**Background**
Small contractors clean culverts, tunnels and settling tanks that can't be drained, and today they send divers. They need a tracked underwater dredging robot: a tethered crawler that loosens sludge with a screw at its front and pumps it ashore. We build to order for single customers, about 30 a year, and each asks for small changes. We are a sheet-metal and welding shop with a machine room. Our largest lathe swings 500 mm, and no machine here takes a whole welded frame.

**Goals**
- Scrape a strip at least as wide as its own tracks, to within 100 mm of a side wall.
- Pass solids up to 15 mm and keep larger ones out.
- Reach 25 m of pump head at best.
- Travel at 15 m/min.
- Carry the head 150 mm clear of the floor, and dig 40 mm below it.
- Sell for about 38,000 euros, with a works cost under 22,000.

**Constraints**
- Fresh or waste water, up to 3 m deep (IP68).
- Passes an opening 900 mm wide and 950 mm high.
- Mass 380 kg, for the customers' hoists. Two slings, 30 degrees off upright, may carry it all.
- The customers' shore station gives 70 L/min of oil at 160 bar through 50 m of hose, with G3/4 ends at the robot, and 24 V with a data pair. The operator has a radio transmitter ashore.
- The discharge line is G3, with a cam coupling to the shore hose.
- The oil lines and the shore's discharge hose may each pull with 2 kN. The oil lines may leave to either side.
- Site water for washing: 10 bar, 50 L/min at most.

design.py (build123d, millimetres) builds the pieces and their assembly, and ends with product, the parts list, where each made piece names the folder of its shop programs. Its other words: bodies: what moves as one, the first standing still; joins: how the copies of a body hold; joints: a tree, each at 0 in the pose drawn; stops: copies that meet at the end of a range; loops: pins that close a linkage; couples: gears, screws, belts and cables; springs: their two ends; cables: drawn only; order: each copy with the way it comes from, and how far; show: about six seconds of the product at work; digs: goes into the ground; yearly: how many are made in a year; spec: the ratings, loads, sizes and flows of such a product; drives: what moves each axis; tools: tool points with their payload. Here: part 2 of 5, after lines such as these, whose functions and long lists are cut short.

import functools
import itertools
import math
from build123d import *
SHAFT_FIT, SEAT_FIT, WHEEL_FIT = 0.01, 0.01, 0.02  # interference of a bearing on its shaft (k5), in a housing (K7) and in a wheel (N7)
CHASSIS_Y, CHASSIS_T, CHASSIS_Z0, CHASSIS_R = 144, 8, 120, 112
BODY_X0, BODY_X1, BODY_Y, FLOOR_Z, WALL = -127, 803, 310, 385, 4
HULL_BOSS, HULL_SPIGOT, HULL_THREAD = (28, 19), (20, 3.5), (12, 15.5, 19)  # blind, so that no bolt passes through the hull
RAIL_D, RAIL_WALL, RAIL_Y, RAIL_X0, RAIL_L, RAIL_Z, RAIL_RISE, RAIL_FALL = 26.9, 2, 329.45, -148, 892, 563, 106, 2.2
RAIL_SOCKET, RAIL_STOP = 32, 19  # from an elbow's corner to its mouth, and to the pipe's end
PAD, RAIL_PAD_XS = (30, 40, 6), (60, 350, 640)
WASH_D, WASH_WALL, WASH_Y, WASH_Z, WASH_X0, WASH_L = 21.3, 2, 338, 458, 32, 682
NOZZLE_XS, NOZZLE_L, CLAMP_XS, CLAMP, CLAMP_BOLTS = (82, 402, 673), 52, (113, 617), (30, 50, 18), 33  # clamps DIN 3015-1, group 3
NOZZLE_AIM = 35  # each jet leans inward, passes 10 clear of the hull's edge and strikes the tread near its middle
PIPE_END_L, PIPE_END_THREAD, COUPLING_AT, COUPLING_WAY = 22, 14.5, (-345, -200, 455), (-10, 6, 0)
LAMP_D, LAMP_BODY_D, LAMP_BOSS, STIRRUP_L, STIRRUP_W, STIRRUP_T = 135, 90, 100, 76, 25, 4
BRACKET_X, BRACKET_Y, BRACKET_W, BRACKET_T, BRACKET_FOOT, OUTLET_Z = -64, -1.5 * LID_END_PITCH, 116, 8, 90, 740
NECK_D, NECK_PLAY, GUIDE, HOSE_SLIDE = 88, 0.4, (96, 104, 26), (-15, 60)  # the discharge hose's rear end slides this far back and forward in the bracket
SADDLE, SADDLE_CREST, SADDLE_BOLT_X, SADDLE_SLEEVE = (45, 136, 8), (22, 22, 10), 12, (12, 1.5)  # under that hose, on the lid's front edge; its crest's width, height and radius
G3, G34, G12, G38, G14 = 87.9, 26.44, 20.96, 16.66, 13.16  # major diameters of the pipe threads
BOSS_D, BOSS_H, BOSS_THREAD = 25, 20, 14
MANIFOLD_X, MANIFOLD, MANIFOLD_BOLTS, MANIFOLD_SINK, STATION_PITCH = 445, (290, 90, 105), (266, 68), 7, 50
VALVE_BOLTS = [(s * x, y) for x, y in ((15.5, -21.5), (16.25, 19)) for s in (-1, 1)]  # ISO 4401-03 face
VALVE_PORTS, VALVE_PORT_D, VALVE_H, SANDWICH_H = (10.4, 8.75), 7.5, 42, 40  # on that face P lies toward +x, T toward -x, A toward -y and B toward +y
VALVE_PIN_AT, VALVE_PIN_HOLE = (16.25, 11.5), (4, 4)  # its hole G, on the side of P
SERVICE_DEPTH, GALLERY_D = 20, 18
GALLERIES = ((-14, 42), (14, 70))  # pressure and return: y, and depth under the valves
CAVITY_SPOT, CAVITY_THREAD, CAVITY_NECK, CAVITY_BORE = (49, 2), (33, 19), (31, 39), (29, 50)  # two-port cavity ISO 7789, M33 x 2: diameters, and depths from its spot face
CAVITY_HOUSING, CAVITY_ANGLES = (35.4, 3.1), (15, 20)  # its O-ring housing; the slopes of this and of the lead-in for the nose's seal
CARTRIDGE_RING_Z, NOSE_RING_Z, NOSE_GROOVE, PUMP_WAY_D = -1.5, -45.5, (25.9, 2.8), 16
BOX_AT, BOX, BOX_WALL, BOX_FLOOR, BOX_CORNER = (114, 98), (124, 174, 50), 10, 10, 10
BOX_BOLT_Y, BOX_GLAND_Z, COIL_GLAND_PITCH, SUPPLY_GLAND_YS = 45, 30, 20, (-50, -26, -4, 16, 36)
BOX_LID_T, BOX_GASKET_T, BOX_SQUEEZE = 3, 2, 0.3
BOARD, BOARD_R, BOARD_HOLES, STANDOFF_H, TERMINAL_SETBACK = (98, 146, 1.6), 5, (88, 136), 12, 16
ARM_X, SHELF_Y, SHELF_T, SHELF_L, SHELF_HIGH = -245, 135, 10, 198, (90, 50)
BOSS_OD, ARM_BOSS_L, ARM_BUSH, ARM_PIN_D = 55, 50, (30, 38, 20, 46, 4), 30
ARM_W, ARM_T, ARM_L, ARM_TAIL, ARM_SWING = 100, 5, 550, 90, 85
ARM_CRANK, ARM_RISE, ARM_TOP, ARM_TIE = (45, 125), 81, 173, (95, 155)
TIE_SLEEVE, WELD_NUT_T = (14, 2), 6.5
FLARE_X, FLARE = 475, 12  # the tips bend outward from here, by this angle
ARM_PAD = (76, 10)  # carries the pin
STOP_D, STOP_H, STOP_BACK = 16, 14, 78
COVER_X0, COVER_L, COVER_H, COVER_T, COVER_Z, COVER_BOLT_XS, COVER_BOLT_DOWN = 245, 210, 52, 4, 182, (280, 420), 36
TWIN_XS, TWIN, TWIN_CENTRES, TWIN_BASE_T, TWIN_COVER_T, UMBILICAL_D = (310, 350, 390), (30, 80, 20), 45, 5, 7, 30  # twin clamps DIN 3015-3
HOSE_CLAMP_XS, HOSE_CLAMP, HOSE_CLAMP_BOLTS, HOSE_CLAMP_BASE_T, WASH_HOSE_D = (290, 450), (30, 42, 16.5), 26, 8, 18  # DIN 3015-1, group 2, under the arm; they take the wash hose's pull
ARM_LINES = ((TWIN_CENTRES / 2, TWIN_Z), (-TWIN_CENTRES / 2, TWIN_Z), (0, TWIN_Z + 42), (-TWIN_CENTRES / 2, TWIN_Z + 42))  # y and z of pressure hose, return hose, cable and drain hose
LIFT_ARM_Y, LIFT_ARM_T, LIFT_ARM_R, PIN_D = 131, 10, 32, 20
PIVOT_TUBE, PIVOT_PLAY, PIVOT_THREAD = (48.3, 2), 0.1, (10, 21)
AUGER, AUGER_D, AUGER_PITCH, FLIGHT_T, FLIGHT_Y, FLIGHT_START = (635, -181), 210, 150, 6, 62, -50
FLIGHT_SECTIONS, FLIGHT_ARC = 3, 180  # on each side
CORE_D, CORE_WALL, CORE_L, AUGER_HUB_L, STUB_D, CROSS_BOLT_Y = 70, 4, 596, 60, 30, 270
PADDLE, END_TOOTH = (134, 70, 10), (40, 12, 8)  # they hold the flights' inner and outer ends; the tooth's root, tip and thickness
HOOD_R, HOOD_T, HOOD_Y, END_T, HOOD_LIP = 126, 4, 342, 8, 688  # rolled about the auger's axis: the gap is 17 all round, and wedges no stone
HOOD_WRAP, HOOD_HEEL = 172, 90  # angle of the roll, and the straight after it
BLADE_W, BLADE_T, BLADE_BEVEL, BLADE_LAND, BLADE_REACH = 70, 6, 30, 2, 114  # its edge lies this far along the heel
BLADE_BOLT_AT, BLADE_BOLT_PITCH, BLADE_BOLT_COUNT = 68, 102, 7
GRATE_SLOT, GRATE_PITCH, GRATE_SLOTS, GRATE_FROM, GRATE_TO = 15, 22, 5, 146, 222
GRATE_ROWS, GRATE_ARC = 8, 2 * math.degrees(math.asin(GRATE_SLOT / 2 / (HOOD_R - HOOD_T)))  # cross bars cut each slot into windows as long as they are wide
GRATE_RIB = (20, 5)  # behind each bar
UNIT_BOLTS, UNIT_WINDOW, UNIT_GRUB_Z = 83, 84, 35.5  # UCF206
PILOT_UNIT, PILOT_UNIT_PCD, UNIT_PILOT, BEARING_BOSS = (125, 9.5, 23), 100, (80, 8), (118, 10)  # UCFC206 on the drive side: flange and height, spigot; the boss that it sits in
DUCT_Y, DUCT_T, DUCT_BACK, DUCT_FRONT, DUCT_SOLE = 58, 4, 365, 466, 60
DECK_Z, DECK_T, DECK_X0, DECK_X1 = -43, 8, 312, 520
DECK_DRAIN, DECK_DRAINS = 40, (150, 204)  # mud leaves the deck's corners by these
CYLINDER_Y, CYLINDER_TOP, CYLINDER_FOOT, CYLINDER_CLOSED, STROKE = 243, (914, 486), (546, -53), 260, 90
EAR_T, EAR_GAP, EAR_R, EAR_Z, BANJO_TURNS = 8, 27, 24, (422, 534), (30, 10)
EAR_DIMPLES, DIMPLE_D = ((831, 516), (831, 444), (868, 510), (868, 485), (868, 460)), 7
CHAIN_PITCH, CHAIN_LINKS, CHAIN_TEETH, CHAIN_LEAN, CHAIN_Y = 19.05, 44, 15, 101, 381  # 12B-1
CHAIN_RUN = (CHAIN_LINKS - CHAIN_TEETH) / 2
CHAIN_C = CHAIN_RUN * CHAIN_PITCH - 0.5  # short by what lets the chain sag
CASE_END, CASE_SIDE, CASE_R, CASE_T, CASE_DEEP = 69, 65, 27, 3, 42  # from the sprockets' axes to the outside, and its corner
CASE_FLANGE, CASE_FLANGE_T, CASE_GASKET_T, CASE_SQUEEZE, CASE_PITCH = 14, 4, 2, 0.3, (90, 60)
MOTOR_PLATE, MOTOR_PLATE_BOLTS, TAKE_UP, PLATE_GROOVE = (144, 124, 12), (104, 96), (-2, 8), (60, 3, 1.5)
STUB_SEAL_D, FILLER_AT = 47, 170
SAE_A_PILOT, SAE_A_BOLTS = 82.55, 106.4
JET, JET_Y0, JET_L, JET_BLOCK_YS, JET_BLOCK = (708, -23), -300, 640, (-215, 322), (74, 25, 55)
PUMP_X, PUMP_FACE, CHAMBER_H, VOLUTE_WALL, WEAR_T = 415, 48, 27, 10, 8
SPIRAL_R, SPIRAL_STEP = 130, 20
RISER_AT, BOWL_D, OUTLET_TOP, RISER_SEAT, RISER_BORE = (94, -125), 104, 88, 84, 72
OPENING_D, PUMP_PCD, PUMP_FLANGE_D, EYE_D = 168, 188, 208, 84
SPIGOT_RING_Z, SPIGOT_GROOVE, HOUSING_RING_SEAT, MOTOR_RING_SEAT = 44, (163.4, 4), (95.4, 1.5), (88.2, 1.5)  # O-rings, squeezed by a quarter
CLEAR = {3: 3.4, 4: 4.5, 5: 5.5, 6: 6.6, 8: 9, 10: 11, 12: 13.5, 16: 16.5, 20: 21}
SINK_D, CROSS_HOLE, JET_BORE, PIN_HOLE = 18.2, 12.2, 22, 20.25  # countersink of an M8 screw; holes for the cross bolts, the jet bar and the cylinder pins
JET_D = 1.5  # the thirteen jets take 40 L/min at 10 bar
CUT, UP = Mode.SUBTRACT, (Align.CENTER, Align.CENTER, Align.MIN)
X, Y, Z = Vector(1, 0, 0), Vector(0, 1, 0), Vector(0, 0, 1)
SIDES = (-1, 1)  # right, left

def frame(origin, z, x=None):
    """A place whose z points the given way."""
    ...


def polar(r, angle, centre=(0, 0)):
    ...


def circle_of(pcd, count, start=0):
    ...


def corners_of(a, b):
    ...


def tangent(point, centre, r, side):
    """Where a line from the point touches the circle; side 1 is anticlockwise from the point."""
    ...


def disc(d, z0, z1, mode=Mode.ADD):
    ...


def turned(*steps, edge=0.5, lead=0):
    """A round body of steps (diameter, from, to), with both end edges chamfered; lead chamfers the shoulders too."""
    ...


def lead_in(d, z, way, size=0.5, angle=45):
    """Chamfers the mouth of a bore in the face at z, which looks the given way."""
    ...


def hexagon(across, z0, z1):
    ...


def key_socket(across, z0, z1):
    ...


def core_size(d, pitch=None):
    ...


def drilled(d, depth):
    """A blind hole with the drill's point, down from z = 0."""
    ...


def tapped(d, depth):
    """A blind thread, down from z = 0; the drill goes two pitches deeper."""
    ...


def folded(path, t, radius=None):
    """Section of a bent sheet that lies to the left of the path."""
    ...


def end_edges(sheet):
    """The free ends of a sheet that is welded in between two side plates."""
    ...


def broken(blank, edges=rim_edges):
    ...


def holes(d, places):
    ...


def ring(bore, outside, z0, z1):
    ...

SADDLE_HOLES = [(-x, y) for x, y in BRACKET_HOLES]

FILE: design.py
def make_guide_bush():
    """Pressed into the collar, down to the bracket's face; water lubricates it."""
    long = GUIDE[2] - 0.5
    with BuildPart() as bush:
        turned((GUIDE[0] + 0.08, 0, long))
        disc(NECK_D + NECK_PLAY, 0, long, CUT)
        lead_in(NECK_D + NECK_PLAY, long, 1, 1)
    return bush.part


def make_hose_saddle():
    """The discharge hose slides over its round crest, clear of the lid's edge and bolts."""
    (wide, long, t), (crest, high, r) = SADDLE, SADDLE_CREST
    with BuildPart() as saddle:
        with BuildSketch(Plane.XZ) as section:
            Polygon((0, 0), (wide, 0), (wide, high), (wide - crest, high), (wide - crest, t), (0, t), align=None)
            fillet(section.vertices().group_by(Axis.Y)[-1], r)
        extrude(amount=long / 2, both=True)
        with Locations(*[(SADDLE_BOLT_X, y - BRACKET_Y) for _, y in SADDLE_HOLES]):
            disc(SADDLE_SLEEVE[0] + 0.5, 0, t, CUT)
    return saddle.part


def make_saddle_sleeve():
    """Takes the lid bolt's force past the plastic."""
    return ring(SADDLE_SLEEVE[0] - 2 * SADDLE_SLEEVE[1], SADDLE_SLEEVE[0], 0, SADDLE[2])


def make_floor_boss():
    with BuildPart() as boss:
        turned((BOSS_D, 0, BOSS_H))
        with Locations((0, 0, BOSS_H)):
            tapped(8, BOSS_THREAD)
    return boss.part


def make_hull_boss():
    """Its spigot stands in the floor, and it is welded tight all round from inside; a body bolt enters it from below."""
    with BuildPart() as boss:
        turned((HULL_SPIGOT[0], -HULL_SPIGOT[1], 0), (HULL_BOSS[0], 0, HULL_BOSS[1]))
        with Locations(frame((0, 0, -HULL_SPIGOT[1]), -Z)):
            disc(HULL_THREAD[0], -HULL_THREAD[1], 0, CUT)
            disc(core_size(HULL_THREAD[0]), -HULL_THREAD[2], 0, CUT)
    return boss.part


def rail_pipe(between):
    return ring(RAIL_D - 2 * RAIL_WALL, RAIL_D, RAIL_STOP, between - RAIL_STOP)


def make_side_rail():
    return rail_pipe(RAIL_L)


def make_cross_rail():
    return rail_pipe(RAIL_Y)


def make_rail_post():
    return rail_pipe(RAIL_RISE)


def make_weld_pad():
    with BuildPart() as pad:
        with BuildSketch():
            RectangleRounded(*PAD[:2], 4)
        extrude(amount=PAD[2])
    return pad.part


def rail_sockets(*ways):
    with Locations(*[frame((0, 0, 0), way) for way in ways]):
        disc(RAIL_D + 7, RAIL_STOP - 2, RAIL_SOCKET)
        disc(RAIL_D + 10, RAIL_SOCKET - 5, RAIL_SOCKET)
        disc(RAIL_D + 0.2, RAIL_STOP, RAIL_SOCKET, CUT)


def make_rail_elbow():
    """Socket-weld elbow; its legs point along x and z."""
    bend = RAIL_STOP - 1
    with BuildPart() as elbow:
        with BuildSketch(Plane.XY.offset(bend)):
            Circle(RAIL_D / 2 + 3)
        revolve(axis=Axis((bend, 0, bend), -Y), revolution_arc=90)
        rail_sockets(X, Z)
    return elbow.part


def make_rail_tee():
    """Socket-weld tee with a plugged branch; its run lies along z."""
    with BuildPart() as tee:
        disc(RAIL_D + 6, -RAIL_STOP, RAIL_STOP)
        with Locations(frame((0, 0, 0), X)):
            disc(RAIL_D, 0, 22)
            add(hexagon(17, 22, 29))
        rail_sockets(Z, -Z)
    return tee.part


def make_wash_pipe():
    with BuildPart() as pipe:
        with BuildSketch(Plane.YZ):
            Circle(WASH_D / 2)
            Circle(WASH_D / 2 - WASH_WALL, mode=CUT)
        extrude(amount=WASH_L)
        with Locations(*[(x - WASH_X0, 0, 0) for x in NOZZLE_XS]):
            disc(10, -WASH_D, 0, CUT)
    return pipe.part


NOZZLE_TOP, NOZZLE_BORE_L = NOZZLE_L - WASH_D / 2 + 4, 40
NOZZLE_JET = Pos(0, 0, NOZZLE_TOP - NOZZLE_BORE_L) * Rot(180 + NOZZLE_AIM, 0, 0)  # from the end of the bore, down and toward y


def make_nozzle():
    """Its spigot stands in the wash pipe's wall, and it is welded with its jet toward the track; the jet is drilled square to the coned tip."""
    with BuildPart() as nozzle:
        turned((10, 0, 16), (15, 16, NOZZLE_TOP - 4), (9.8, NOZZLE_TOP - 4, NOZZLE_TOP))
        with BuildSketch(Plane.XZ):
            Polygon((1.5, 0), (7, 0), polar(7, NOZZLE_AIM, (1.5, 0)), align=None)
        revolve(axis=Axis.Z, mode=CUT)
        with Locations((0, 0, NOZZLE_TOP)):
            drilled(6, NOZZLE_BORE_L)
        with Locations(NOZZLE_JET):
            disc(JET_D, 0, 8, CUT)
    return nozzle.part


def make_pipe_end():
    """Weld socket, G3/8."""
    with BuildPart() as end:
        turned((WASH_D - 2 * WASH_WALL - 0.2, -5, 0), (24, 0, PIPE_END_L))
        disc(10, -5, PIPE_END_L, CUT)
        with Locations((0, 0, PIPE_END_L)):
            tapped(G38, PIPE_END_THREAD)
    return end.part


def make_clamp_base(size=CLAMP, bolts=CLAMP_BOLTS, t=WASH_Y - CLAMP[2] - BODY_Y):
    with BuildPart() as base:
        with BuildSketch():
            RectangleRounded(size[0] + 6, size[1] + 16, 3)
            holes(6, [(0, s * bolts / 2) for s in SIDES])
        extrude(amount=t)
    return base.part


def make_clamp_half(size=CLAMP, bolts=CLAMP_BOLTS, d=WASH_D):
    """The pipe lies along x, on z = 0."""
    with BuildPart() as half:
        with BuildSketch(Plane.XY.offset(0.5)):
            RectangleRounded(*size[:2], 7)
            holes(CLEAR[6], [(0, s * bolts / 2) for s in SIDES])
        extrude(amount=size[2] - 0.5)
        Cylinder(d / 2, size[0], rotation=(0, 90, 0), mode=CUT)
    return half.part


def make_lamp_stirrup():
    half, top = LAMP_BOSS / 2 + STIRRUP_T, STIRRUP_L + STIRRUP_W / 2
    with BuildPart() as stirrup:
        extrude(Plane.XZ * folded([(-half, top), (-half, 0), (half, 0), (half, top)], STIRRUP_T), STIRRUP_W / 2, both=True)
        fillet(stirrup.edges().filter_by(Axis.X).group_by(Axis.Z)[-1], STIRRUP_W / 2 - 2)
        with Locations(frame((0, 0, STIRRUP_L), X)):
            disc(CLEAR[6], -half, half, CUT)
    return stirrup.part


LAMP_GLAND = frame((0, -26, -42), -Z)


def make_lamp_housing():
    """It shines along z and swivels about x."""
    with BuildPart() as lamp:
        turned((LAMP_BODY_D, -30, 14), (LAMP_BODY_D + 16, 14, 28), (LAMP_D, 28, 36), edge=2)
        with Locations(frame((0, 0, 0), X)):
            disc(14, -LAMP_BOSS / 2, LAMP_BOSS / 2)
        with Locations(*[frame((s * LAMP_BOSS / 2, 0, 0), X * s) for s in SIDES]):
            disc(6, -12, 0, CUT)
        with Locations(LAMP_GLAND):
            add(hexagon(15, -12, 0))
            disc(6.2, -10, 0, CUT)
        disc(LAMP_BODY_D, 24, 36, CUT)
        with Locations(*circle_of(LAMP_D - 21, 6, 30)):  # bezel screws
            turned((9, 35, 38), edge=1)
            key_socket(3, 36, 39)
    return lamp.part


LENSES = circle_of(64, 6, 0) + circle_of(26, 3, 30)


def make_lamp_face():
    with BuildPart() as face:
        with BuildSketch(Plane.XY.offset(24)):
            Circle(LAMP_BODY_D / 2)
        extrude(amount=6)
    return face.part


def make_lamp_lens():
    with BuildPart() as lens:
        turned((19, 30, 34.5), edge=2)
    return lens.part


# ---------------------------------------------------------------- Valve block and control box

STATIONS = [k * STATION_PITCH for k in (-2, -1, 1, 2)]  # right track, left track, auger, lift; the pump's cartridge lies in the middle
SERVICE_PORTS = [frame((x, s * MANIFOLD[1] / 2, MANIFOLD[2] - SERVICE_DEPTH), Y * s) for x in STATIONS for s in SIDES]
AUGER_SERVICE, SMALL_SERVICE = SERVICE_PORTS[4:6], SERVICE_PORTS[:4] + SERVICE_PORTS[6:]
# The pressure gallery crosses the cartridge's neck; its nose feeds the pump's motor, whose oil comes back straight into the return gallery.
CAVITY = frame((0, CAVITY_SPOT[1] - MANIFOLD[1] / 2, MANIFOLD[2] - GALLERIES[0][1]), -Y)
HOUSING_HEEL = CAVITY_HOUSING[0] - 2 * CAVITY_HOUSING[1] * math.tan(math.radians(CAVITY_ANGLES[0]))
CAVITY_MOUTH = [(CAVITY_HOUSING[0], 0), (HOUSING_HEEL, CAVITY_HOUSING[1]), (CAVITY_NECK[0], CAVITY_HOUSING[1] + (HOUSING_HEEL - CAVITY_NECK[0]) / 2)]
CAVITY_LEAD = [CAVITY_NECK, (CAVITY_BORE[0], CAVITY_NECK[1] + (CAVITY_NECK[0] - CAVITY_BORE[0]) / 2 / math.tan(math.radians(CAVITY_ANGLES[1])))]
PUMP_SERVICE = [frame((x, MANIFOLD[1] / 2, MANIFOLD[2] - depth), Y) for x, (_, depth) in zip((0, -STATION_PITCH), GALLERIES)]
PUMP_WAYS = (MANIFOLD[1] - CAVITY_SPOT[1] - CAVITY_BORE[1] + 1, MANIFOLD[1] / 2 - GALLERIES[1][0])
SUPPLY_PORTS, GALLERY_ENDS = ([frame((s * MANIFOLD[0] / 2, y, MANIFOLD[2] - depth), X * s) for y, depth in GALLERIES] for s in SIDES)
# From each valve's P a slanted hole meets the pressure gallery, and from its T the return gallery.
FEEDS = [(Vector(x + s * VALVE_PORTS[0], 0, MANIFOLD[2]), Vector(0, y, -depth)) for x in STATIONS for s, (y, depth) in zip((1, -1), GALLERIES)]


def make_manifold():
    with BuildPart() as cavity:
        with BuildSketch(Plane.XZ):
            Polygon((0, 0), *[(d / 2, -depth) for d, depth in (*CAVITY_MOUTH, *CAVITY_LEAD, CAVITY_BORE)], (0, -CAVITY_BORE[1]), align=None)
        revolve(axis=Axis.Z)
        disc(CAVITY_SPOT[0], 0, CAVITY_SPOT[1])
        disc(CAVITY_THREAD[0], -CAVITY_THREAD[1], 0)
    with BuildPart() as block:
        Box(*MANIFOLD, align=UP)
        with Locations(*corners_of(*MANIFOLD_BOLTS)):
            disc(CLEAR[8], 0, MANIFOLD[2], CUT)
            disc(14, MANIFOLD[2] - MANIFOLD_SINK, MANIFOLD[2], CUT)
        with Locations(*SUPPLY_PORTS):
            disc(GALLERY_D, -MANIFOLD[0], 0, CUT)
            tapped(G34, 16)
        with Locations(*GALLERY_ENDS):
            tapped(G12, 17)
        with Locations(CAVITY):
            add(cavity.part, mode=CUT)
        for port, depth in zip(PUMP_SERVICE, PUMP_WAYS):
            with Locations(port):
                tapped(G34, 16)
                drilled(PUMP_WAY_D, depth)
        with Locations(*AUGER_SERVICE):
            tapped(G12, 15)
        with Locations(*SMALL_SERVICE):
            tapped(G14, 14)
        with Locations(*SERVICE_PORTS):
            drilled(8, MANIFOLD[1] / 2 - VALVE_PORTS[1])
        with Locations(*[(x, 0, MANIFOLD[2]) for x in STATIONS]):
            with Locations(*VALVE_BOLTS):
                tapped(5, 11)
            with Locations(VALVE_PIN_AT):
                drilled(*VALVE_PIN_HOLE)
            with Locations(*[(0, s * VALVE_PORTS[1]) for s in SIDES]):
                drilled(VALVE_PORT_D, SERVICE_DEPTH + 1)
        for mouth, way in FEEDS:
            with Locations(frame(mouth, -way)):
                disc(VALVE_PORT_D, -way.length, 2, CUT)
    return block.part


VALVE_LEAD = frame((0, 26, 60), Y)


def valve_face(height, ports):
    with Locations(*VALVE_BOLTS):
        disc(CLEAR[5], 0, height, CUT)
    with Locations(*[(s * VALVE_PORTS[0], 0) for s in SIDES], *[(0, s * VALVE_PORTS[1]) for s in SIDES]):
        disc(VALVE_PORT_D, 0, ports, CUT)


def make_sandwich_valve():
    """Lies between the manifold and a solenoid valve, with a cartridge at each end."""
    with BuildPart() as valve:
        Box(46, 84, SANDWICH_H, align=UP)
        with Locations(*[frame((0, 0, SANDWICH_H / 2), Y * s) for s in SIDES]):
            turned((12, 40, 72), edge=1)
            add(hexagon(22, 44, 56))
        valve_face(SANDWICH_H, SANDWICH_H)
    return valve.part


def make_solenoid_valve():
    with BuildPart() as valve:
        Box(46, 68, VALVE_H, align=UP)
        with Locations(*[frame((0, 0, 23), Y * s) for s in SIDES]):
            turned((44, 34, 92), (28, 92, 108), edge=2)
        with Locations((0, 0, VALVE_H)):
            Box(40, 24, 32, align=UP)
        with Locations(VALVE_LEAD):
            add(hexagon(14, -15, 0))
            disc(6.2, -10, 0, CUT)
        valve_face(VALVE_H, 20)
    return valve.part


CARTRIDGE_LEAD, CARTRIDGE_THREAD = frame((0, 58, 56), Y), (-4, -16)


def make_pump_valve():
    """Screw-in cartridge with its coil and plug: oil enters at its neck and leaves by its nose. One O-ring lies under its hexagon, and one round its nose."""
    nose, (near, far) = CAVITY_BORE[0] - 0.1, (NOSE_RING_Z + s * NOSE_GROOVE[1] / 2 for s in SIDES)
    with BuildPart() as valve:
        turned((nose, 1 - CAVITY_BORE[1], near), (NOSE_GROOVE[0], near, far), (nose, far, -41), (22, -41, CARTRIDGE_THREAD[1]), (CAVITY_THREAD[0], *CARTRIDGE_THREAD[::-1]),
               (30, CARTRIDGE_THREAD[0], 1), (22, 1, 26), (50, 26, 86), (28, 86, 100), edge=1)
        add(hexagon(41, 0, 20))
        disc(PUMP_WAY_D, -CAVITY_BORE[1], -44, CUT)
        with Locations(CARTRIDGE_LEAD):
            with Locations((0, 0, -36)):
                Box(28, 28, 26, align=UP)
            add(hexagon(14, -12, 0))
            disc(6.2, -10, 0, CUT)
    return valve.part


COIL_GLANDS = [frame((k * COIL_GLAND_PITCH, BOX[1] / 2, BOX_GLAND_Z), Y) for k in range(-2, 3)]
SUPPLY_GLANDS = [frame((-BOX[0] / 2, y, BOX_GLAND_Z), -X) for y in SUPPLY_GLAND_YS]  # umbilical, probe, three lamps
BOX_SCREWS = corners_of(BOX[0] - BOX_WALL - 2, BOX[1] - BOX_WALL - 2) + [(s * (BOX[0] - BOX_WALL) / 2, -10) for s in SIDES]
BOARD_POSTS = corners_of(*BOARD_HOLES) + [(s * BOARD_HOLES[0] / 2, (SUPPLY_GLAND_YS[2] + SUPPLY_GLAND_YS[3]) / 2) for s in SIDES]
POCKET = (BOX[0] - 2 * BOX_WALL, BOX[1] - 2 * BOX_WALL, BOX_CORNER)


def make_control_box():
    with BuildPart() as box:
        Box(*BOX, align=UP)
        with BuildSketch(Plane.XY.offset(BOX_FLOOR)):
            RectangleRounded(*POCKET)
        extrude(amount=BOX[2], mode=CUT)
        with Locations(*[(x, y, BOX[2]) for x, y in BOX_SCREWS]):
            tapped(4, 10)
        with Locations(*[(x, y, BOX_FLOOR) for x, y in BOARD_POSTS]):
            tapped(3, 7)
        with Locations(*[(0, s * BOX_BOLT_Y) for s in SIDES]):
            disc(CLEAR[8], 0, BOX_FLOOR, CUT)
        with Locations(*COIL_GLANDS, *SUPPLY_GLANDS[1:]):
            disc(12, -BOX_WALL - 2, 0, CUT)  # the outer ones run out in the pocket's corners
        with Locations(SUPPLY_GLANDS[0]):
            disc(20, -BOX_WALL, 0, CUT)
    return box.part


def box_cover(t, opening):
    with BuildPart() as cover:
        with BuildSketch():
            RectangleRounded(*BOX[:2], 2)
            if opening:
                RectangleRounded(*POCKET, mode=CUT)
            holes(CLEAR[4], BOX_SCREWS)
        extrude(amount=t)
    return cover.part


def make_box_lid():
    return box_cover(BOX_LID_T, False)


def make_box_gasket():
    return box_cover(BOX_GASKET_T, True)


def make_driver_board():
    with BuildPart() as board:
        with BuildSketch():
            RectangleRounded(*BOARD[:2], BOARD_R)
            holes(3.2, BOARD_POSTS)
        extrude(amount=BOARD[2])
    return board.part


PROBE_LEAD = frame((-26, 0, 6), -X)


def make_leak_probe():
    with BuildPart() as probe:
        with Locations((2, 0, 0)):
            Box(56, 24, 8, align=UP)
        with Locations((-20, 0, 0)):
            Box(12, 24, 12, align=UP)
        disc(CLEAR[8], 0, 8, CUT)
        with Locations((23, 0)):
            turned((16, 2 - BOSS_H, -6), (6, -6, 2), edge=1)
    return probe.part


# ---------------------------------------------------------------- Umbilical arm: its x points from the pin to the tip

def stop_place(side):
    """Where the peg stands that stops the arm's tail at the end of its swing."""
    return tuple((Rot(0, 0, side * ARM_SWING) * Pos(STOP_BACK, side * (ARM_W + STOP_D) / 2)).position)[:2]


def make_arm_shelf():
    wall = BODY_X0 - ARM_X
    with BuildPart() as shelf:
        extrude(Plane.YZ.offset(wall) * folded([(-SHELF_Y, SHELF_HIGH[0]), (-SHELF_Y, 0), (SHELF_Y, 0), (SHELF_Y, SHELF_HIGH[0])], SHELF_T), SHELF_L, dir=-X)
        with BuildSketch(Plane.XZ):
            Polygon((wall - 30, SHELF_HIGH[0]), (wall - SHELF_L, SHELF_HIGH[0]), (wall - SHELF_L, SHELF_HIGH[1]), align=None)
        extrude(amount=SHELF_Y, both=True, mode=CUT)
        disc(BOSS_OD - 4.6, 0, SHELF_T, CUT)
        with Locations(*map(stop_place, SIDES)):
            disc(10.2, 0, SHELF_T, CUT)
    return shelf.part


def make_arm_boss():
    with BuildPart() as boss:
        turned((BOSS_OD, -ARM_BOSS_L, 0), (BOSS_OD - 5, 0, SHELF_T))
        disc(ARM_BUSH[1], -ARM_BOSS_L, SHELF_T, CUT)
        lead_in(ARM_BUSH[1], SHELF_T, 1)
        lead_in(ARM_BUSH[1], -ARM_BOSS_L, -1)
    return boss.part


def make_stop_peg():
    with BuildPart() as peg:
        turned((10, -SHELF_T, 0), (STOP_D, 0, STOP_H))
    return peg.part


ARM_UNDERSIDE = [(-ARM_TAIL, 0), (ARM_CRANK[0], 0), (ARM_CRANK[1], ARM_RISE), (ARM_L, ARM_RISE)]
ARM_PIN_L = ARM_BOSS_L + SHELF_T + 2 * ARM_BUSH[4] + 0.3


def arm_floor_blank():
    with BuildPart() as floor:
        extrude(Plane.XZ * folded(ARM_UNDERSIDE, ARM_T), ARM_W / 2 - ARM_T, both=True)
        disc(ARM_PIN_D + 0.2, 0, ARM_T, CUT)
    return floor.part


def make_arm_floor():
    return broken(arm_floor_blank(), end_edges)


def make_tie_sleeve():
    """Holds the arm's sides apart against the tie bolt; the hoses are tied to it."""
    return ring(TIE_SLEEVE[0] - 2 * TIE_SLEEVE[1], TIE_SLEEVE[0], 0, ARM_W - 2 * ARM_T - WELD_NUT_T)


def make_arm_pad():
    with BuildPart() as pad:
        with BuildSketch():
            Rectangle(ARM_PAD[0], ARM_W - 2 * ARM_T)
            Circle(ARM_PIN_D / 2 + 0.1, mode=CUT)
        extrude(amount=ARM_PAD[1])
    return pad.part


def arm_side():
    """Its inner face lies on y = 0, and its tip is flared toward y."""
    with BuildPart() as side:
        extrude(folded([(-ARM_TAIL, 0), (FLARE_X, 0), polar(ARM_L - FLARE_X, FLARE, (FLARE_X, 0))], ARM_T), ARM_TOP, dir=Z)
        with BuildSketch(Plane.XZ) as blank:
            Polygon(*ARM_UNDERSIDE, (ARM_L, ARM_TOP), (90, ARM_TOP), (15, 138), (-ARM_TAIL, 20), align=None)
            fillet([v for v in blank.vertices() if 0 < v.X < FLARE_X and v.Y > ARM_RISE - 1], 10)
            holes(CLEAR[8], [ARM_TIE, *[(x, COVER_Z - COVER_BOLT_DOWN) for x in COVER_BOLT_XS]])
        extrude(amount=ARM_W, both=True, mode=Mode.INTERSECT)
        fillet([edge for edge in side.edges() if edge.center().X > ARM_L - 10 and edge.length < 2 * ARM_T], 10)
    return side.part


def make_right_arm_side():
    return broken(arm_side())


def make_left_arm_side():
    return mirror(make_right_arm_side(), Plane.XZ)


def make_arm_pin():
    head = ARM_T + ARM_PAD[1]
    with BuildPart() as pin:
        turned((20, -ARM_PIN_L - 32, -ARM_PIN_L - 4), (16.4, -ARM_PIN_L - 4, -ARM_PIN_L), (ARM_PIN_D - 0.1, -ARM_PIN_L, head), (45, head, head + 8), edge=1.5)
    return pin.part


def make_arm_cover():
    """Lies over the twin clamps, with a flared lip at each end."""
    half, lip = ARM_W / 2 + COVER_T, 40
    with BuildPart() as cover:
        extrude(Plane.YZ * folded([(half, -COVER_H), (half, 0), (-half, 0), (-half, -COVER_H)], COVER_T), COVER_L, dir=X)
        extrude(Plane.XZ * folded([(COVER_L + 30, 15), (COVER_L + 10, 0), (-10, 0), (-30, 15)], COVER_T), lip, both=True)
        with Locations(*[frame((x - COVER_X0, 0, -COVER_BOLT_DOWN), Y) for x in COVER_BOLT_XS]):
            disc(CLEAR[8], -half, half, CUT)
        with BuildSketch():  # slots for cable ties
            with Locations((COVER_L / 2, 0)):
                with GridLocations(120, 44, 2, 2):
                    SlotOverall(26, 7)
        extrude(amount=-COVER_T, mode=CUT)
    return cover.part


def make_twin_clamp_base():
    """Weld plate with its nut."""
    with BuildPart() as base:
        Box(TWIN[0], TWIN[1] + 5, TWIN_BASE_T, align=UP)
        disc(12, 0, TWIN_BASE_T + 7)
        disc(8, 0, TWIN_BASE_T + 7, CUT)
    return base.part


def make_twin_clamp_half():
    with BuildPart() as half:
        Box(*TWIN, align=UP)
        with Locations(*[frame((0, y, 0), X) for y, _ in ARM_LINES[:2]]):
            disc(UMBILICAL_D + 0.2, -TWIN[0], TWIN[0], CUT)
        disc(CLEAR[8], 0, TWIN[2], CUT)
        disc(12.2, TWIN[2] - 7.5, TWIN[2], CUT)
    return half.part


def make_twin_clamp_cover():
    with BuildPart() as cover:
        Box(TWIN[0], TWIN[1] - 1, TWIN_COVER_T, align=UP)
        chamfer(cover.edges().group_by(Axis.Z)[-1], 3)
        disc(CLEAR[8], 0, TWIN_COVER_T, CUT)
    return cover.part


def make_hose_clamp_base():
    return make_clamp_base(HOSE_CLAMP, HOSE_CLAMP_BOLTS, HOSE_CLAMP_BASE_T)


def make_hose_clamp_half():
    return make_clamp_half(HOSE_CLAMP, HOSE_CLAMP_BOLTS, WASH_HOSE_D)


# ---------------------------------------------------------------- Head

CASE = Pos(*polar(CHAIN_C / 2, CHAIN_LEAN, AUGER)) * Rot(0, 0, CHAIN_LEAN)  # in the side view, x along the chain
CASE_SCREWS = [(k * CASE_PITCH[0], s * (CASE_SIDE + CASE_FLANGE / 2)) for s in SIDES for k in range(-2, 3)] + corners_of(CHAIN_C + 2 * CASE_END + CASE_FLANGE, CASE_PITCH[1])
MOTOR_SEAT, MOTOR_TRAVEL, MOTOR_Y = CASE * Pos((CHAIN_C + sum(TAKE_UP)) / 2, 0), TAKE_UP[1] - TAKE_UP[0], HOOD_Y - MOTOR_PLATE[2]
FILLER = polar(FILLER_AT, CHAIN_LEAN, AUGER)
HOOD_TOP = AUGER[1] + HOOD_R
DECK_BOLTS = [polar(PUMP_PCD / 2, a) for a in (60, 120, 240, 300)]


def on_hood(angle):
    return polar(HOOD_R, angle, AUGER)


def under_heel(along, below):
    return polar(along, HOOD_WRAP + 180, polar(HOOD_R + below, HOOD_WRAP + 90, AUGER))


HOOD_TOE, BLADE_EDGE = under_heel(BLADE_REACH, BLADE_T / 2), under_heel(BLADE_REACH, BLADE_T)
HEEL = Rot(0, 180 - HOOD_WRAP, 0) * Pos(0, 0, -HOOD_R)  # from the auger's axis to the underside of the heel, where it leaves the roll
BLADE_BOLT_YS = [(k - (BLADE_BOLT_COUNT - 1) / 2) * BLADE_BOLT_PITCH for k in range(BLADE_BOLT_COUNT)]
BLADE_SINKS = [frame((BLADE_BOLT_AT - BLADE_REACH, y, 0), -Z) for y in BLADE_BOLT_YS]


def case_outline(beyond, mode=Mode.ADD):
    """The chain case's outline, this far outside its wall."""
    RectangleRounded(CHAIN_C + 2 * (CASE_END + beyond), 2 * (CASE_SIDE + beyond), CASE_R + min(beyond, 0), mode=mode)


def hood_blank():
    """Rolled trough; the windows in its back are the inlet grate."""
    outer, inner, end = HOOD_R, HOOD_R - HOOD_T, 90 + HOOD_WRAP
    with BuildPart() as hood:
        with BuildSketch(Plane.XZ):
            with BuildLine():
                for r in (outer, inner):
                    Line((HOOD_LIP - AUGER[0], r), (0, r))
                    CenterArc((0, 0), r, 90, HOOD_WRAP)
                    Line(polar(r, end), polar(HOOD_HEEL, end + 90, polar(r, end)))
                Line((HOOD_LIP - AUGER[0], outer), (HOOD_LIP - AUGER[0], inner))
                Line(*[polar(HOOD_HEEL, end + 90, polar(r, end)) for r in (outer, inner)])
            make_face()
        extrude(amount=HOOD_Y, both=True)
        for row in range(GRATE_ROWS):
            start = GRATE_FROM + row * (GRATE_TO - GRATE_FROM - GRATE_ARC) / (GRATE_ROWS - 1)
            with BuildSketch(Plane.XY.rotated((0, -start, 0))):
                with Locations((HOOD_R, 0)):
                    with GridLocations(0, GRATE_PITCH, 1, GRATE_SLOTS):
                        Rectangle(4 * HOOD_T, GRATE_SLOT)
            revolve(axis=Axis((0, 0, 0), -Y), revolution_arc=GRATE_ARC, mode=CUT)
        with Locations(*[HEEL * Pos(BLADE_BOLT_AT, y) for y in BLADE_BOLT_YS]):
            disc(CLEAR[8], -1, HOOD_T + 1, CUT)
    return hood.part


def make_hood():
    return broken(hood_blank(), end_edges)

def make_scraper_blade():
    """Wear strip, bolted under the hood's heel between the end plates, whose toes it keeps off the floor; its edge lies along y."""
    with BuildPart() as blade:
        with BuildSketch(Plane.XZ):
            Polygon((-BLADE_W, 0), (0, 0), (0, BLADE_LAND), ((BLADE_LAND - BLADE_T) / math.tan(math.radians(BLADE_BEVEL)), BLADE_T), (-BLADE_W, BLADE_T), align=None)
        extrude(amount=HOOD_Y - 2, both=True)
        with Locations(*BLADE_SINKS):
            CounterSinkHole(CLEAR[8] / 2, SINK_D / 2, counter_sink_angle=90)
    return blade.part


def end_plate(drive):
    with BuildPart() as plate:
        with BuildSketch(Plane.XZ):
            with Locations(AUGER):
                Circle(HOOD_R)
            Polygon(on_hood(90), tangent(HOOD_TOE, AUGER, HOOD_R, -1), HOOD_TOE, (HOOD_LIP, HOOD_TOP), align=None)
            with BuildSketch(mode=Mode.PRIVATE) as mouth:  # the front edge is straight
                Polygon((HOOD_LIP, HOOD_TOP), HOOD_TOE, (HOOD_TOE[0] + HOOD_R, HOOD_TOE[1]), (HOOD_LIP + HOOD_R, HOOD_TOP), align=None)
            add(mouth.sketch, mode=CUT)
            if drive:
                with Locations(CASE):
                    case_outline(CASE_FLANGE + 1)
                    holes(6, CASE_SCREWS)
                with Locations(MOTOR_SEAT):
                    SlotCenterToCenter(MOTOR_TRAVEL, 30, mode=CUT)
                    holes(10, corners_of(*MOTOR_PLATE_BOLTS))
                holes(G14, [FILLER])
            with Locations(AUGER):
                Circle((BEARING_BOSS[0] + 0.3 if drive else UNIT_WINDOW) / 2, mode=CUT)
                if not drive:
                    holes(CLEAR[10], corners_of(UNIT_BOLTS, UNIT_BOLTS))
        extrude(amount=END_T / 2, both=True)
    return plate.part


def make_hood_end_plate():
    return end_plate(False)


def make_drive_end_plate():
    return broken(end_plate(True))


PILOT_UNIT_HOLES = circle_of(PILOT_UNIT_PCD, 4, 45)


def make_bearing_boss():
    """Welded tight in the drive end plate. The unit's spigot (H8) and the stub's seal sit in bores of one chucking, so the stub runs true in the seal."""
    seat, top = STUB_SEAL_D - WHEEL_FIT, BEARING_BOSS[1]
    with BuildPart() as boss:
        turned((BEARING_BOSS[0], -END_T, 0), (PILOT_UNIT[0] + 1, 0, top))
        disc(UNIT_PILOT[0] + 0.04, top - UNIT_PILOT[1] - 0.5, top, CUT)
        disc(seat, -END_T, top, CUT)
        lead_in(UNIT_PILOT[0] + 0.04, top, 1, 0.8)
        lead_in(seat, -END_T, -1, 0.5, 30)
        with Locations(*PILOT_UNIT_HOLES):
            disc(10, -END_T, top, CUT)
    return boss.part


def against_hood(points, t, nose=None, bore=None):
    """A plate that is cut to the hood's back; nose: centre and radius of its round end."""
    with BuildPart() as plate:
        with BuildSketch(Plane.XZ):
            Polygon(*points, AUGER, align=None)
            if nose:
                with Locations(nose[0]):
                    Circle(nose[1])
                holes(bore, [nose[0]])
            holes(2 * HOOD_R, [AUGER])
        extrude(amount=t / 2, both=True)
    return plate.part


def make_lift_arm():
    shoulder, knee = (DECK_X0 - 30, DECK_Z), (440, -135)
    top = [on_hood(128), (DECK_X1 + 10, DECK_Z), shoulder, tangent(shoulder, (0, 0), LIFT_ARM_R, 1)]
    return against_hood([*top, tangent(knee, (0, 0), LIFT_ARM_R, -1), knee, on_hood(178)], LIFT_ARM_T, ((0, 0), LIFT_ARM_R), PIN_D + 5)


def make_hood_clevis():
    upper, lower = on_hood(108), on_hood(150)
    return against_hood([upper, tangent(upper, CYLINDER_FOOT, EAR_R, 1), tangent(lower, CYLINDER_FOOT, EAR_R, -1), lower], EAR_T, (CYLINDER_FOOT, EAR_R), PIN_HOLE)


DIMPLES = [frame((x, s * EAR_T / 2, z), Y * s) for s in SIDES for x, z in EAR_DIMPLES]


def make_cylinder_ear():
    foot, head = ((BODY_X1, z) for z in EAR_Z)
    with BuildPart() as ear:
        with BuildSketch(Plane.XZ):
            Polygon(head, foot, tangent(foot, CYLINDER_TOP, EAR_R, 1), tangent(head, CYLINDER_TOP, EAR_R, -1), align=None)
            with Locations(CYLINDER_TOP):
                Circle(EAR_R)
            holes(PIN_HOLE, [CYLINDER_TOP])
        extrude(amount=EAR_T / 2, both=True)
        with Locations(*DIMPLES):
            drilled(DIMPLE_D, 0.3)
    return ear.part


DUCT_KNEE = (DUCT_BACK, DECK_Z - 52)
DUCT_SILL, DUCT_HEAD = on_hood(GRATE_TO + 3), on_hood(GRATE_FROM - 3)
DUCT_HEEL = (DUCT_SILL[0] - DUCT_SOLE, DUCT_SILL[1])


def make_duct_side():
    return against_hood([on_hood(GRATE_FROM - 8), (DUCT_FRONT + 12, DECK_Z), (DUCT_BACK - 10, DECK_Z), (DUCT_BACK - 10, DUCT_KNEE[1] - 4), (DUCT_HEEL[0] - 5, DUCT_HEEL[1] - 10), on_hood(GRATE_TO + 9)], DUCT_T)


def make_duct_floor():
    with BuildPart() as floor:
        extrude(Plane.XZ * folded([DUCT_SILL, DUCT_HEEL, DUCT_KNEE, (DUCT_BACK, DECK_Z)], DUCT_T), DUCT_Y, both=True)
    return floor.part


def make_grate_rib():
    """Backs a bar of the grate, from the duct's roof to its floor."""
    top, foot = polar(2 * HOOD_R, GRATE_FROM - 2.5, AUGER), DUCT_SILL[1] + 0.5
    with BuildPart() as rib:
        with BuildSketch(Plane.XZ):
            Polygon(AUGER, top, (top[0], foot), (DUCT_SILL[0] - 4, foot), align=None)
            with Locations(AUGER):
                Circle(HOOD_R + GRATE_RIB[0], mode=Mode.INTERSECT)
                Circle(HOOD_R, mode=CUT)
        extrude(amount=GRATE_RIB[1] / 2, both=True)
    return rib.part


ROOF_FOOT = (DUCT_FRONT, DECK_Z - 3.2)
ROOF_L = math.dist(ROOF_FOOT, DUCT_HEAD) - 0.1


def make_duct_roof():
    with BuildPart() as roof:
        Box(round(ROOF_L, 1), 2 * DUCT_Y, DUCT_T, align=(Align.MIN, Align.CENTER, Align.MIN))
    return roof.part


def make_pump_deck():
    with BuildPart() as deck:
        with BuildSketch():
            with Locations(((DECK_X0 + DECK_X1) / 2 - PUMP_X, 0)):
                RectangleRounded(DECK_X1 - DECK_X0, 2 * (LIFT_ARM_Y + LIFT_ARM_T), 4)
            Circle(EYE_D / 2, mode=CUT)
            holes(CLEAR[8], DECK_BOLTS)
            holes(DECK_DRAIN, corners_of(*DECK_DRAINS))
        extrude(amount=DECK_T)
    return deck.part


BUSH_FLANGE = CHASSIS_Y - LIFT_ARM_Y - LIFT_ARM_T - 0.8


def make_pivot_bush():
    with BuildPart() as bush:
        turned((PIN_D + 5.05, -LIFT_ARM_T, 0), (35, 0, BUSH_FLANGE), edge=0.4)
        disc(PIN_D + 0.1, -LIFT_ARM_T, BUSH_FLANGE, CUT)
        lead_in(PIN_D + 0.1, -LIFT_ARM_T, -1)
    return bush.part


def make_pivot_tube():
    """Ties the lift arms together round the pin."""
    return ring(PIVOT_TUBE[0] - 2 * PIVOT_TUBE[1], PIVOT_TUBE[0], -LIFT_ARM_Y, LIFT_ARM_Y)


def make_pivot_pin():
    """Runs through both chassis plates."""
    half = CHASSIS_Y + CHASSIS_T
    with BuildPart() as pin:
        turned((PIN_D - PIVOT_PLAY, -half, half), edge=1)
        with Locations(*[frame((0, 0, way * half), Z * way) for way in SIDES]):
            tapped(*PIVOT_THREAD)
    return pin.part


PIN_GRIP = EAR_GAP + 2 * EAR_T + 0.4


def make_cylinder_pin():
    """Grooved for a circlip DIN 471."""
    with BuildPart() as pin:
        turned((PIN_D, -PIN_GRIP - 5, -PIN_GRIP - 1.3), (PIN_D - 1, -PIN_GRIP - 1.3, -PIN_GRIP), (PIN_D, -PIN_GRIP, 0), (28, 0, 7), edge=1)
    return pin.part


CYLINDER_PORTS, BARREL_END = [Pos(x, 0, 35) for x in (52, 178)], CYLINDER_CLOSED - 26


def cylinder_eye(x, way, neck):
    with BuildPart() as eye:
        with BuildSketch(Plane.XZ):
            with Locations((x, 0)):
                Circle(20)
            with Locations((x + way * neck / 2, 0)):
                Rectangle(neck, 32)
            holes(PIN_D + 0.2, [(x, 0)])
        extrude(amount=12.5, both=True)
    return eye.part


def make_cylinder_barrel():
    with BuildPart() as barrel:
        with Locations(frame((0, 0, 0), X)):
            disc(50, 26, BARREL_END)
        chamfer(barrel.edges().filter_by(GeomType.CIRCLE), 2)
        with Locations(*CYLINDER_PORTS):
            disc(22, -14, 0)
            disc(G14, -12, 0, CUT)
        add(cylinder_eye(0, 1, 28))
        with Locations(frame((0, 0, 0), X)):
            add(ring(48, 52, BARREL_END - 10, BARREL_END - 8.5), mode=CUT)
            disc(40, 42, 74 + STROKE, CUT)
            disc(25.1, 42, BARREL_END, CUT)
    return barrel.part


def make_cylinder_rod():
    """Drawn closed."""
    with BuildPart() as rod:
        with Locations(frame((0, 0, 0), X)):
            disc(39.9, 42, 74)
            disc(25, 74, CYLINDER_CLOSED - 22)
        add(cylinder_eye(CYLINDER_CLOSED, -1, 24))
    return rod.part


# The auger's pieces lie along their own z, which points to the left.

def make_auger_tube():
    with BuildPart() as tube:
        add(ring(CORE_D - 2 * CORE_WALL, CORE_D, -CORE_L / 2, CORE_L / 2))
        with Locations(*[frame((0, 0, s * CROSS_BOLT_Y), X) for s in SIDES]):
            disc(CROSS_HOLE, -CORE_D, CORE_D, CUT)
    return tube.part


def make_auger_hub():
    with BuildPart() as hub:
        turned((CORE_D - 2 * CORE_WALL - 0.3, -AUGER_HUB_L, 0), edge=1)
        disc(STUB_D + 0.1, -AUGER_HUB_L, 0, CUT)
        lead_in(STUB_D + 0.1, 0, 1, 1)
        with Locations(frame((0, 0, CROSS_BOLT_Y - CORE_L / 2), X)):
            disc(CROSS_HOLE, -CORE_D, CORE_D, CUT)
    return hub.part


FLIGHT_W, FLIGHT_R = (AUGER_D - CORE_D) / 2, (AUGER_D + CORE_D) / 4


def flight_sweep(left, low, high, margin=0):
    """A section's helix, from this far under its middle to this far over it."""
    path = Edge.make_helix(AUGER_PITCH, AUGER_PITCH * FLIGHT_ARC / 360, FLIGHT_R, lefthand=left)
    with BuildPart() as blade:
        with BuildSketch(Plane.XZ):
            with Locations((FLIGHT_R, (low + high) / 2)):
                Rectangle(FLIGHT_W + 2 * margin, high - low)
        sweep(path=path, is_frenet=True)
    return blade.part


def make_right_hand_flight():
    return flight_sweep(False, -FLIGHT_T / 2, FLIGHT_T / 2)


def make_left_hand_flight():
    return flight_sweep(True, -FLIGHT_T / 2, FLIGHT_T / 2)


def make_paddle():
    """Sweeps the grate; both flights end on the face of one of the pair."""
    with BuildPart() as paddle:
        with BuildSketch(Plane.XZ) as blank:
            Rectangle(PADDLE[1], PADDLE[0], align=(Align.MIN, Align.CENTER))
            fillet(blank.vertices().group_by(Axis.X)[-1], 2)
        extrude(amount=PADDLE[2])
    return paddle.part


def make_end_tooth():
    """Stands on the tube across a flight's leading end, so that a stone finds no free corner to fold."""
    root, tip, t = END_TOOTH
    with BuildPart() as tooth:
        with BuildSketch(Plane.XZ):
            Polygon((0, tip / 2 - root), (FLIGHT_W, -tip / 2), (FLIGHT_W, tip / 2), (0, tip / 2), align=None)
        extrude(amount=t)
    return tooth.part


STUB_FOOT = CORE_L / 2 - AUGER_HUB_L + 6
SPROCKET_KEY_Y, STUB_SHOULDER = CHAIN_Y - 12, CHAIN_Y - 29.5


def keyway(d, width, length, z):
    """In the side of a shaft along z that looks along y, to DIN 6885."""
    with BuildSketch(Plane((0, d / 2, z), Z, Y)) as slot:
        SlotOverall(length, width)
    extrude(slot.sketch, -{6: 3.5, 8: 4}[width], mode=CUT)


def stub(drive):
    with BuildPart() as shaft:
        if drive:
            turned((STUB_D, STUB_FOOT, STUB_SHOULDER), (25, STUB_SHOULDER, CHAIN_Y + 7), edge=1, lead=1.2)
            keyway(25, 8, 32, SPROCKET_KEY_Y)
        else:
            turned((STUB_D, STUB_FOOT, HOOD_Y + 2), edge=1)
            with Locations((0, 0, HOOD_Y + 2)):  # takes a puller
                tapped(8, 14)
        with Locations(frame((0, 0, CROSS_BOLT_Y), X)):
            disc(CROSS_HOLE, -STUB_D, STUB_D, CUT)
    return shaft.part


def make_idle_stub():
    return stub(False)


def make_drive_stub():
    return stub(True)


def insert_room():
    for d, z0, z1 in ((62, 0, 8.5), (53, 0, 10), (53, 27, 31), (39.8, 0, 31)):
        disc(d, z0, z1, CUT)


def make_bearing_unit():
    """UCF206: housing with the insert's outer ring."""
    with BuildPart() as unit:
        with BuildSketch():
            RectangleRounded(108, 108, 12.5)
            holes(12, corners_of(UNIT_BOLTS, UNIT_BOLTS))
        extrude(amount=14)
        with Locations((0, 0, 14)):
            Cone(39.5, 36.8, 17, align=UP)
        disc(76, 0, 4.9, CUT)
        insert_room()
    return unit.part


def make_piloted_unit():
    """UCFC206: round housing with its spigot and the insert's outer ring; z = 0 is the spigot's end."""
    (flange, t, height), (pilot, long) = PILOT_UNIT, UNIT_PILOT
    with BuildPart() as unit:
        turned((pilot, 0, long), (flange, long, long + t), (pilot - 2, long + t, long + height), edge=1)
        with Locations(*PILOT_UNIT_HOLES):
            disc(12, long, long + t, CUT)
        insert_room()
    return unit.part


UNIT_GRUBS = [frame((*polar(STUB_D / 2 + 5, a), UNIT_GRUB_Z), (*polar(1, a), 0), Z) for a in (0, -120)]


def make_bearing_unit_inner_ring():
    with BuildPart() as inner:
        turned((39.7, 2.1, 40.2), edge=0.6)
        disc(STUB_D, 0, 41, CUT)
        with Locations(*UNIT_GRUBS):
            disc(6, -6, 1, CUT)
    return inner.part


CHAIN_R = CHAIN_PITCH / 2 / math.sin(math.pi / CHAIN_TEETH)


def make_chain_sprocket():
    """Its hub points along z and its keyway along y."""
    with BuildPart() as sprocket:
        with BuildSketch():
            Circle(CHAIN_R + 4)
            with PolarLocations(CHAIN_R, CHAIN_TEETH, 90):
                Circle(6.15, mode=CUT)
                Polygon((-2.5, -5.6), (6, -9.4), (6, 9.4), (-2.5, 5.6), align=None, mode=CUT)
        extrude(amount=5.55, both=True)
        disc(66, 0, 29.5)
        disc(25, -6, 30, CUT)
        Box(8, 15.8, 60, align=(Align.CENTER, Align.MIN, Align.CENTER), mode=CUT)
        with Locations(frame((0, 0, 20), X)):
            disc(6, 0, 34, CUT)
    return sprocket.part


def chain_pins():
    """The sprockets turn about the origin and about (CHAIN_C, 0)."""
    pins = [(k * CHAIN_C / CHAIN_RUN, CHAIN_R) if k <= CHAIN_RUN else polar(CHAIN_R, 90 - (k - CHAIN_RUN) * 360 / CHAIN_TEETH, (CHAIN_C, 0)) for k in range(CHAIN_LINKS // 2)]
    return pins + [(CHAIN_C - x, -y) for x, y in pins]


def make_chain():
    pins = chain_pins()
    with BuildPart() as chain:
        with BuildSketch(Plane.XY.offset(5.85), Plane.XY.offset(-9.65)):
            for a, b in zip(pins, pins[1:] + pins[:1]):
                with Locations(Vector(a) / 2 + Vector(b) / 2):
                    Rectangle(CHAIN_PITCH, 12.9, math.degrees(math.atan2(b[1] - a[1], b[0] - a[0])))
            with Locations(*pins):
                Circle(8)
        extrude(amount=3.8)
        with Locations(*pins):
            disc(12.07, -5.85, 5.85)
    return chain.part


def make_chain_case_band():
    with BuildPart() as band:
        with BuildSketch():
            case_outline(0)
            case_outline(-CASE_T, CUT)
            Rectangle(0.4, CASE_SIDE, align=(Align.CENTER, Align.MIN), mode=CUT)  # welded seam
        extrude(amount=CASE_DEEP)
    return band.part


def case_cover_blank():
    with BuildPart() as cover:
        with BuildSketch():
            case_outline(0)
        extrude(amount=CASE_T)
    return cover.part


def make_chain_case_cover():
    return broken(case_cover_blank())


def case_rim(t):
    with BuildPart() as rim:
        with BuildSketch():
            case_outline(CASE_FLANGE)
            case_outline(-CASE_T, CUT)
            holes(CLEAR[6], CASE_SCREWS)
        extrude(amount=t)
    return rim.part


def make_chain_case_flange():
    """Welded to the band from inside. The case is filled to its plug with fluid grease."""
    return broken(case_rim(CASE_FLANGE_T))


def make_chain_case_gasket():
    return case_rim(CASE_GASKET_T)


PILOT_SEAT = (SAE_A_PILOT + 0.05, 7)


def sae_seat(z):
    """SAE A: takes a motor's pilot and its O-ring, in the face at z."""
    disc(PILOT_SEAT[0], z - PILOT_SEAT[1], z, CUT)
    disc(MOTOR_RING_SEAT[0], z - MOTOR_RING_SEAT[1], z, CUT)


def motor_plate_blank():
    with BuildPart() as blank:
        with BuildSketch():
            RectangleRounded(*MOTOR_PLATE[:2], 12)
            Circle(15, mode=CUT)
            holes(12, circle_of(SAE_A_BOLTS, 2))
            with Locations(*corners_of(*MOTOR_PLATE_BOLTS)):
                SlotCenterToCenter(MOTOR_TRAVEL, CLEAR[10], mode=CUT)
        extrude(amount=-MOTOR_PLATE[2])
    return blank.part


def make_motor_plate():
    """Carries the auger's motor on z = 0, and slides on its slots to take up the chain; an O-ring seals its back."""
    bore, wide, deep = PLATE_GROOVE
    with BuildPart() as plate:
        add(motor_plate_blank())
        sae_seat(0)
        add(ring(bore, bore + 2 * wide, -MOTOR_PLATE[2], deep - MOTOR_PLATE[2]), mode=CUT)
    return plate.part


AUGER_MOTOR_PORTS = [frame((s * 22, 48, -48), Y) for s in SIDES]


def sae_flange(t):
    """SAE A: two-bolt flange under z = 0, with its pilot above."""
    with BuildSketch() as oval:
        Circle(48)
        SlotCenterToCenter(SAE_A_BOLTS, 30)
        make_hull()
    extrude(oval.sketch, -t)
    disc(SAE_A_PILOT, 0, 6)


def make_auger_motor():
    with BuildPart() as motor:
        sae_flange(14)
        turned((88, -146, -128), (92, -128, -90), (80, -90, -14), edge=3)
        with Locations((0, 28, -48)):
            Box(76, 40, 40)
        with Locations(*AUGER_MOTOR_PORTS):
            disc(G12, -15, 0, CUT)
        with Locations(*circle_of(SAE_A_BOLTS, 2)):
            disc(CLEAR[12], -14, 0, CUT)
        with Locations(*circle_of(66, 4, 45)):
            add(hexagon(13, -151, -146))
        disc(25.1, -30, 6, CUT)
    return motor.part


def make_auger_motor_shaft():
    with BuildPart() as shaft:
        turned((25, -30, CHAIN_Y + 7 - MOTOR_Y), edge=1)
        keyway(25, 8, 32, SPROCKET_KEY_Y - MOTOR_Y)
    return shaft.part


JET_HOLE_ZS = range(50, JET_L, 90)


def make_jet_bar():
    with BuildPart() as bar:
        add(ring(WASH_D - 2 * WASH_WALL, WASH_D, 0, JET_L))
        with Locations(*[frame((0, 0, z), Y) for z in JET_HOLE_ZS]):
            disc(JET_D, 0, WASH_D, CUT)
    return bar.part


JET_BORES = [(x, 0, JET[1] - HOOD_TOP + (JET_BORE - WASH_D) / 2) for x in (0, -38)]
JET_BLOCK_X = -JET_BLOCK[0] / 2 + 17


def make_jet_block():
    """The bar fits either hole; a set screw presses it onto the bottom of the front one."""
    with BuildPart() as block:
        with Locations((JET_BLOCK_X, 0, 0)):
            Box(*JET_BLOCK, align=UP)
        with Locations(*[frame(p, Y) for p in JET_BORES]):
            disc(JET_BORE, -JET_BLOCK[1], JET_BLOCK[1], CUT)
        disc(8, JET_BORES[0][2], JET_BLOCK[2], CUT)
    return block.part


# ---------------------------------------------------------------- Slurry pump: z is its axis

def scroll(inset):
    """Three quarter circles that grow clockwise, and the throat to the outlet; drafted to both sides of the parting."""
    a, r = SPIRAL_STEP / 2, SPIRAL_R - inset
    near, rear, far, front = (-a, a - r), (-a - r, a), (a, a + r + SPIRAL_STEP), (a + r + 2 * SPIRAL_STEP, -a)
    throat = (RISER_AT[0] + BOWL_D / 2 - 1.2 * inset, near[1])
    with BuildPart() as body:
        with BuildSketch() as plan:
            with BuildLine():
                RadiusArc(near, rear, r)
                RadiusArc(rear, far, r + SPIRAL_STEP)
                RadiusArc(far, front, r + 2 * SPIRAL_STEP)
                TangentArc(front, throat, tangent=-Y)
                Line(throat, near)
            make_face()
            fillet(plan.vertices().sort_by_distance(Vector(throat))[0], 36 - inset)
        extrude(amount=CHAMBER_H + VOLUTE_WALL - inset, taper=2)
        fillet(max(body.faces().filter_by(Plane.XY), key=lambda face: abs(face.center().Z)).edges(), 18 - inset)
        mirror(about=Plane.XY)
    return body.part


def bowl(d, top):
    """The outlet: a cup under an upright, drafted socket."""
    with BuildPart() as outlet:
        with BuildSketch(Plane.XZ) as half:
            Polygon((0, 7 - d / 2), (d / 2 - 1.5, 7 - d / 2), (d / 2, 0), (d / 2 - 0.02 * top, top), (0, top), align=None)
            fillet(half.vertices().group_by(Axis.Y)[0].sort_by(Axis.X)[-1], d / 2 - 14)
        revolve(axis=Axis.Z)
    return outlet.part


GATE_PAD = (SPIRAL_R + 2.5 * SPIRAL_STEP + 1, -SPIRAL_STEP / 2)
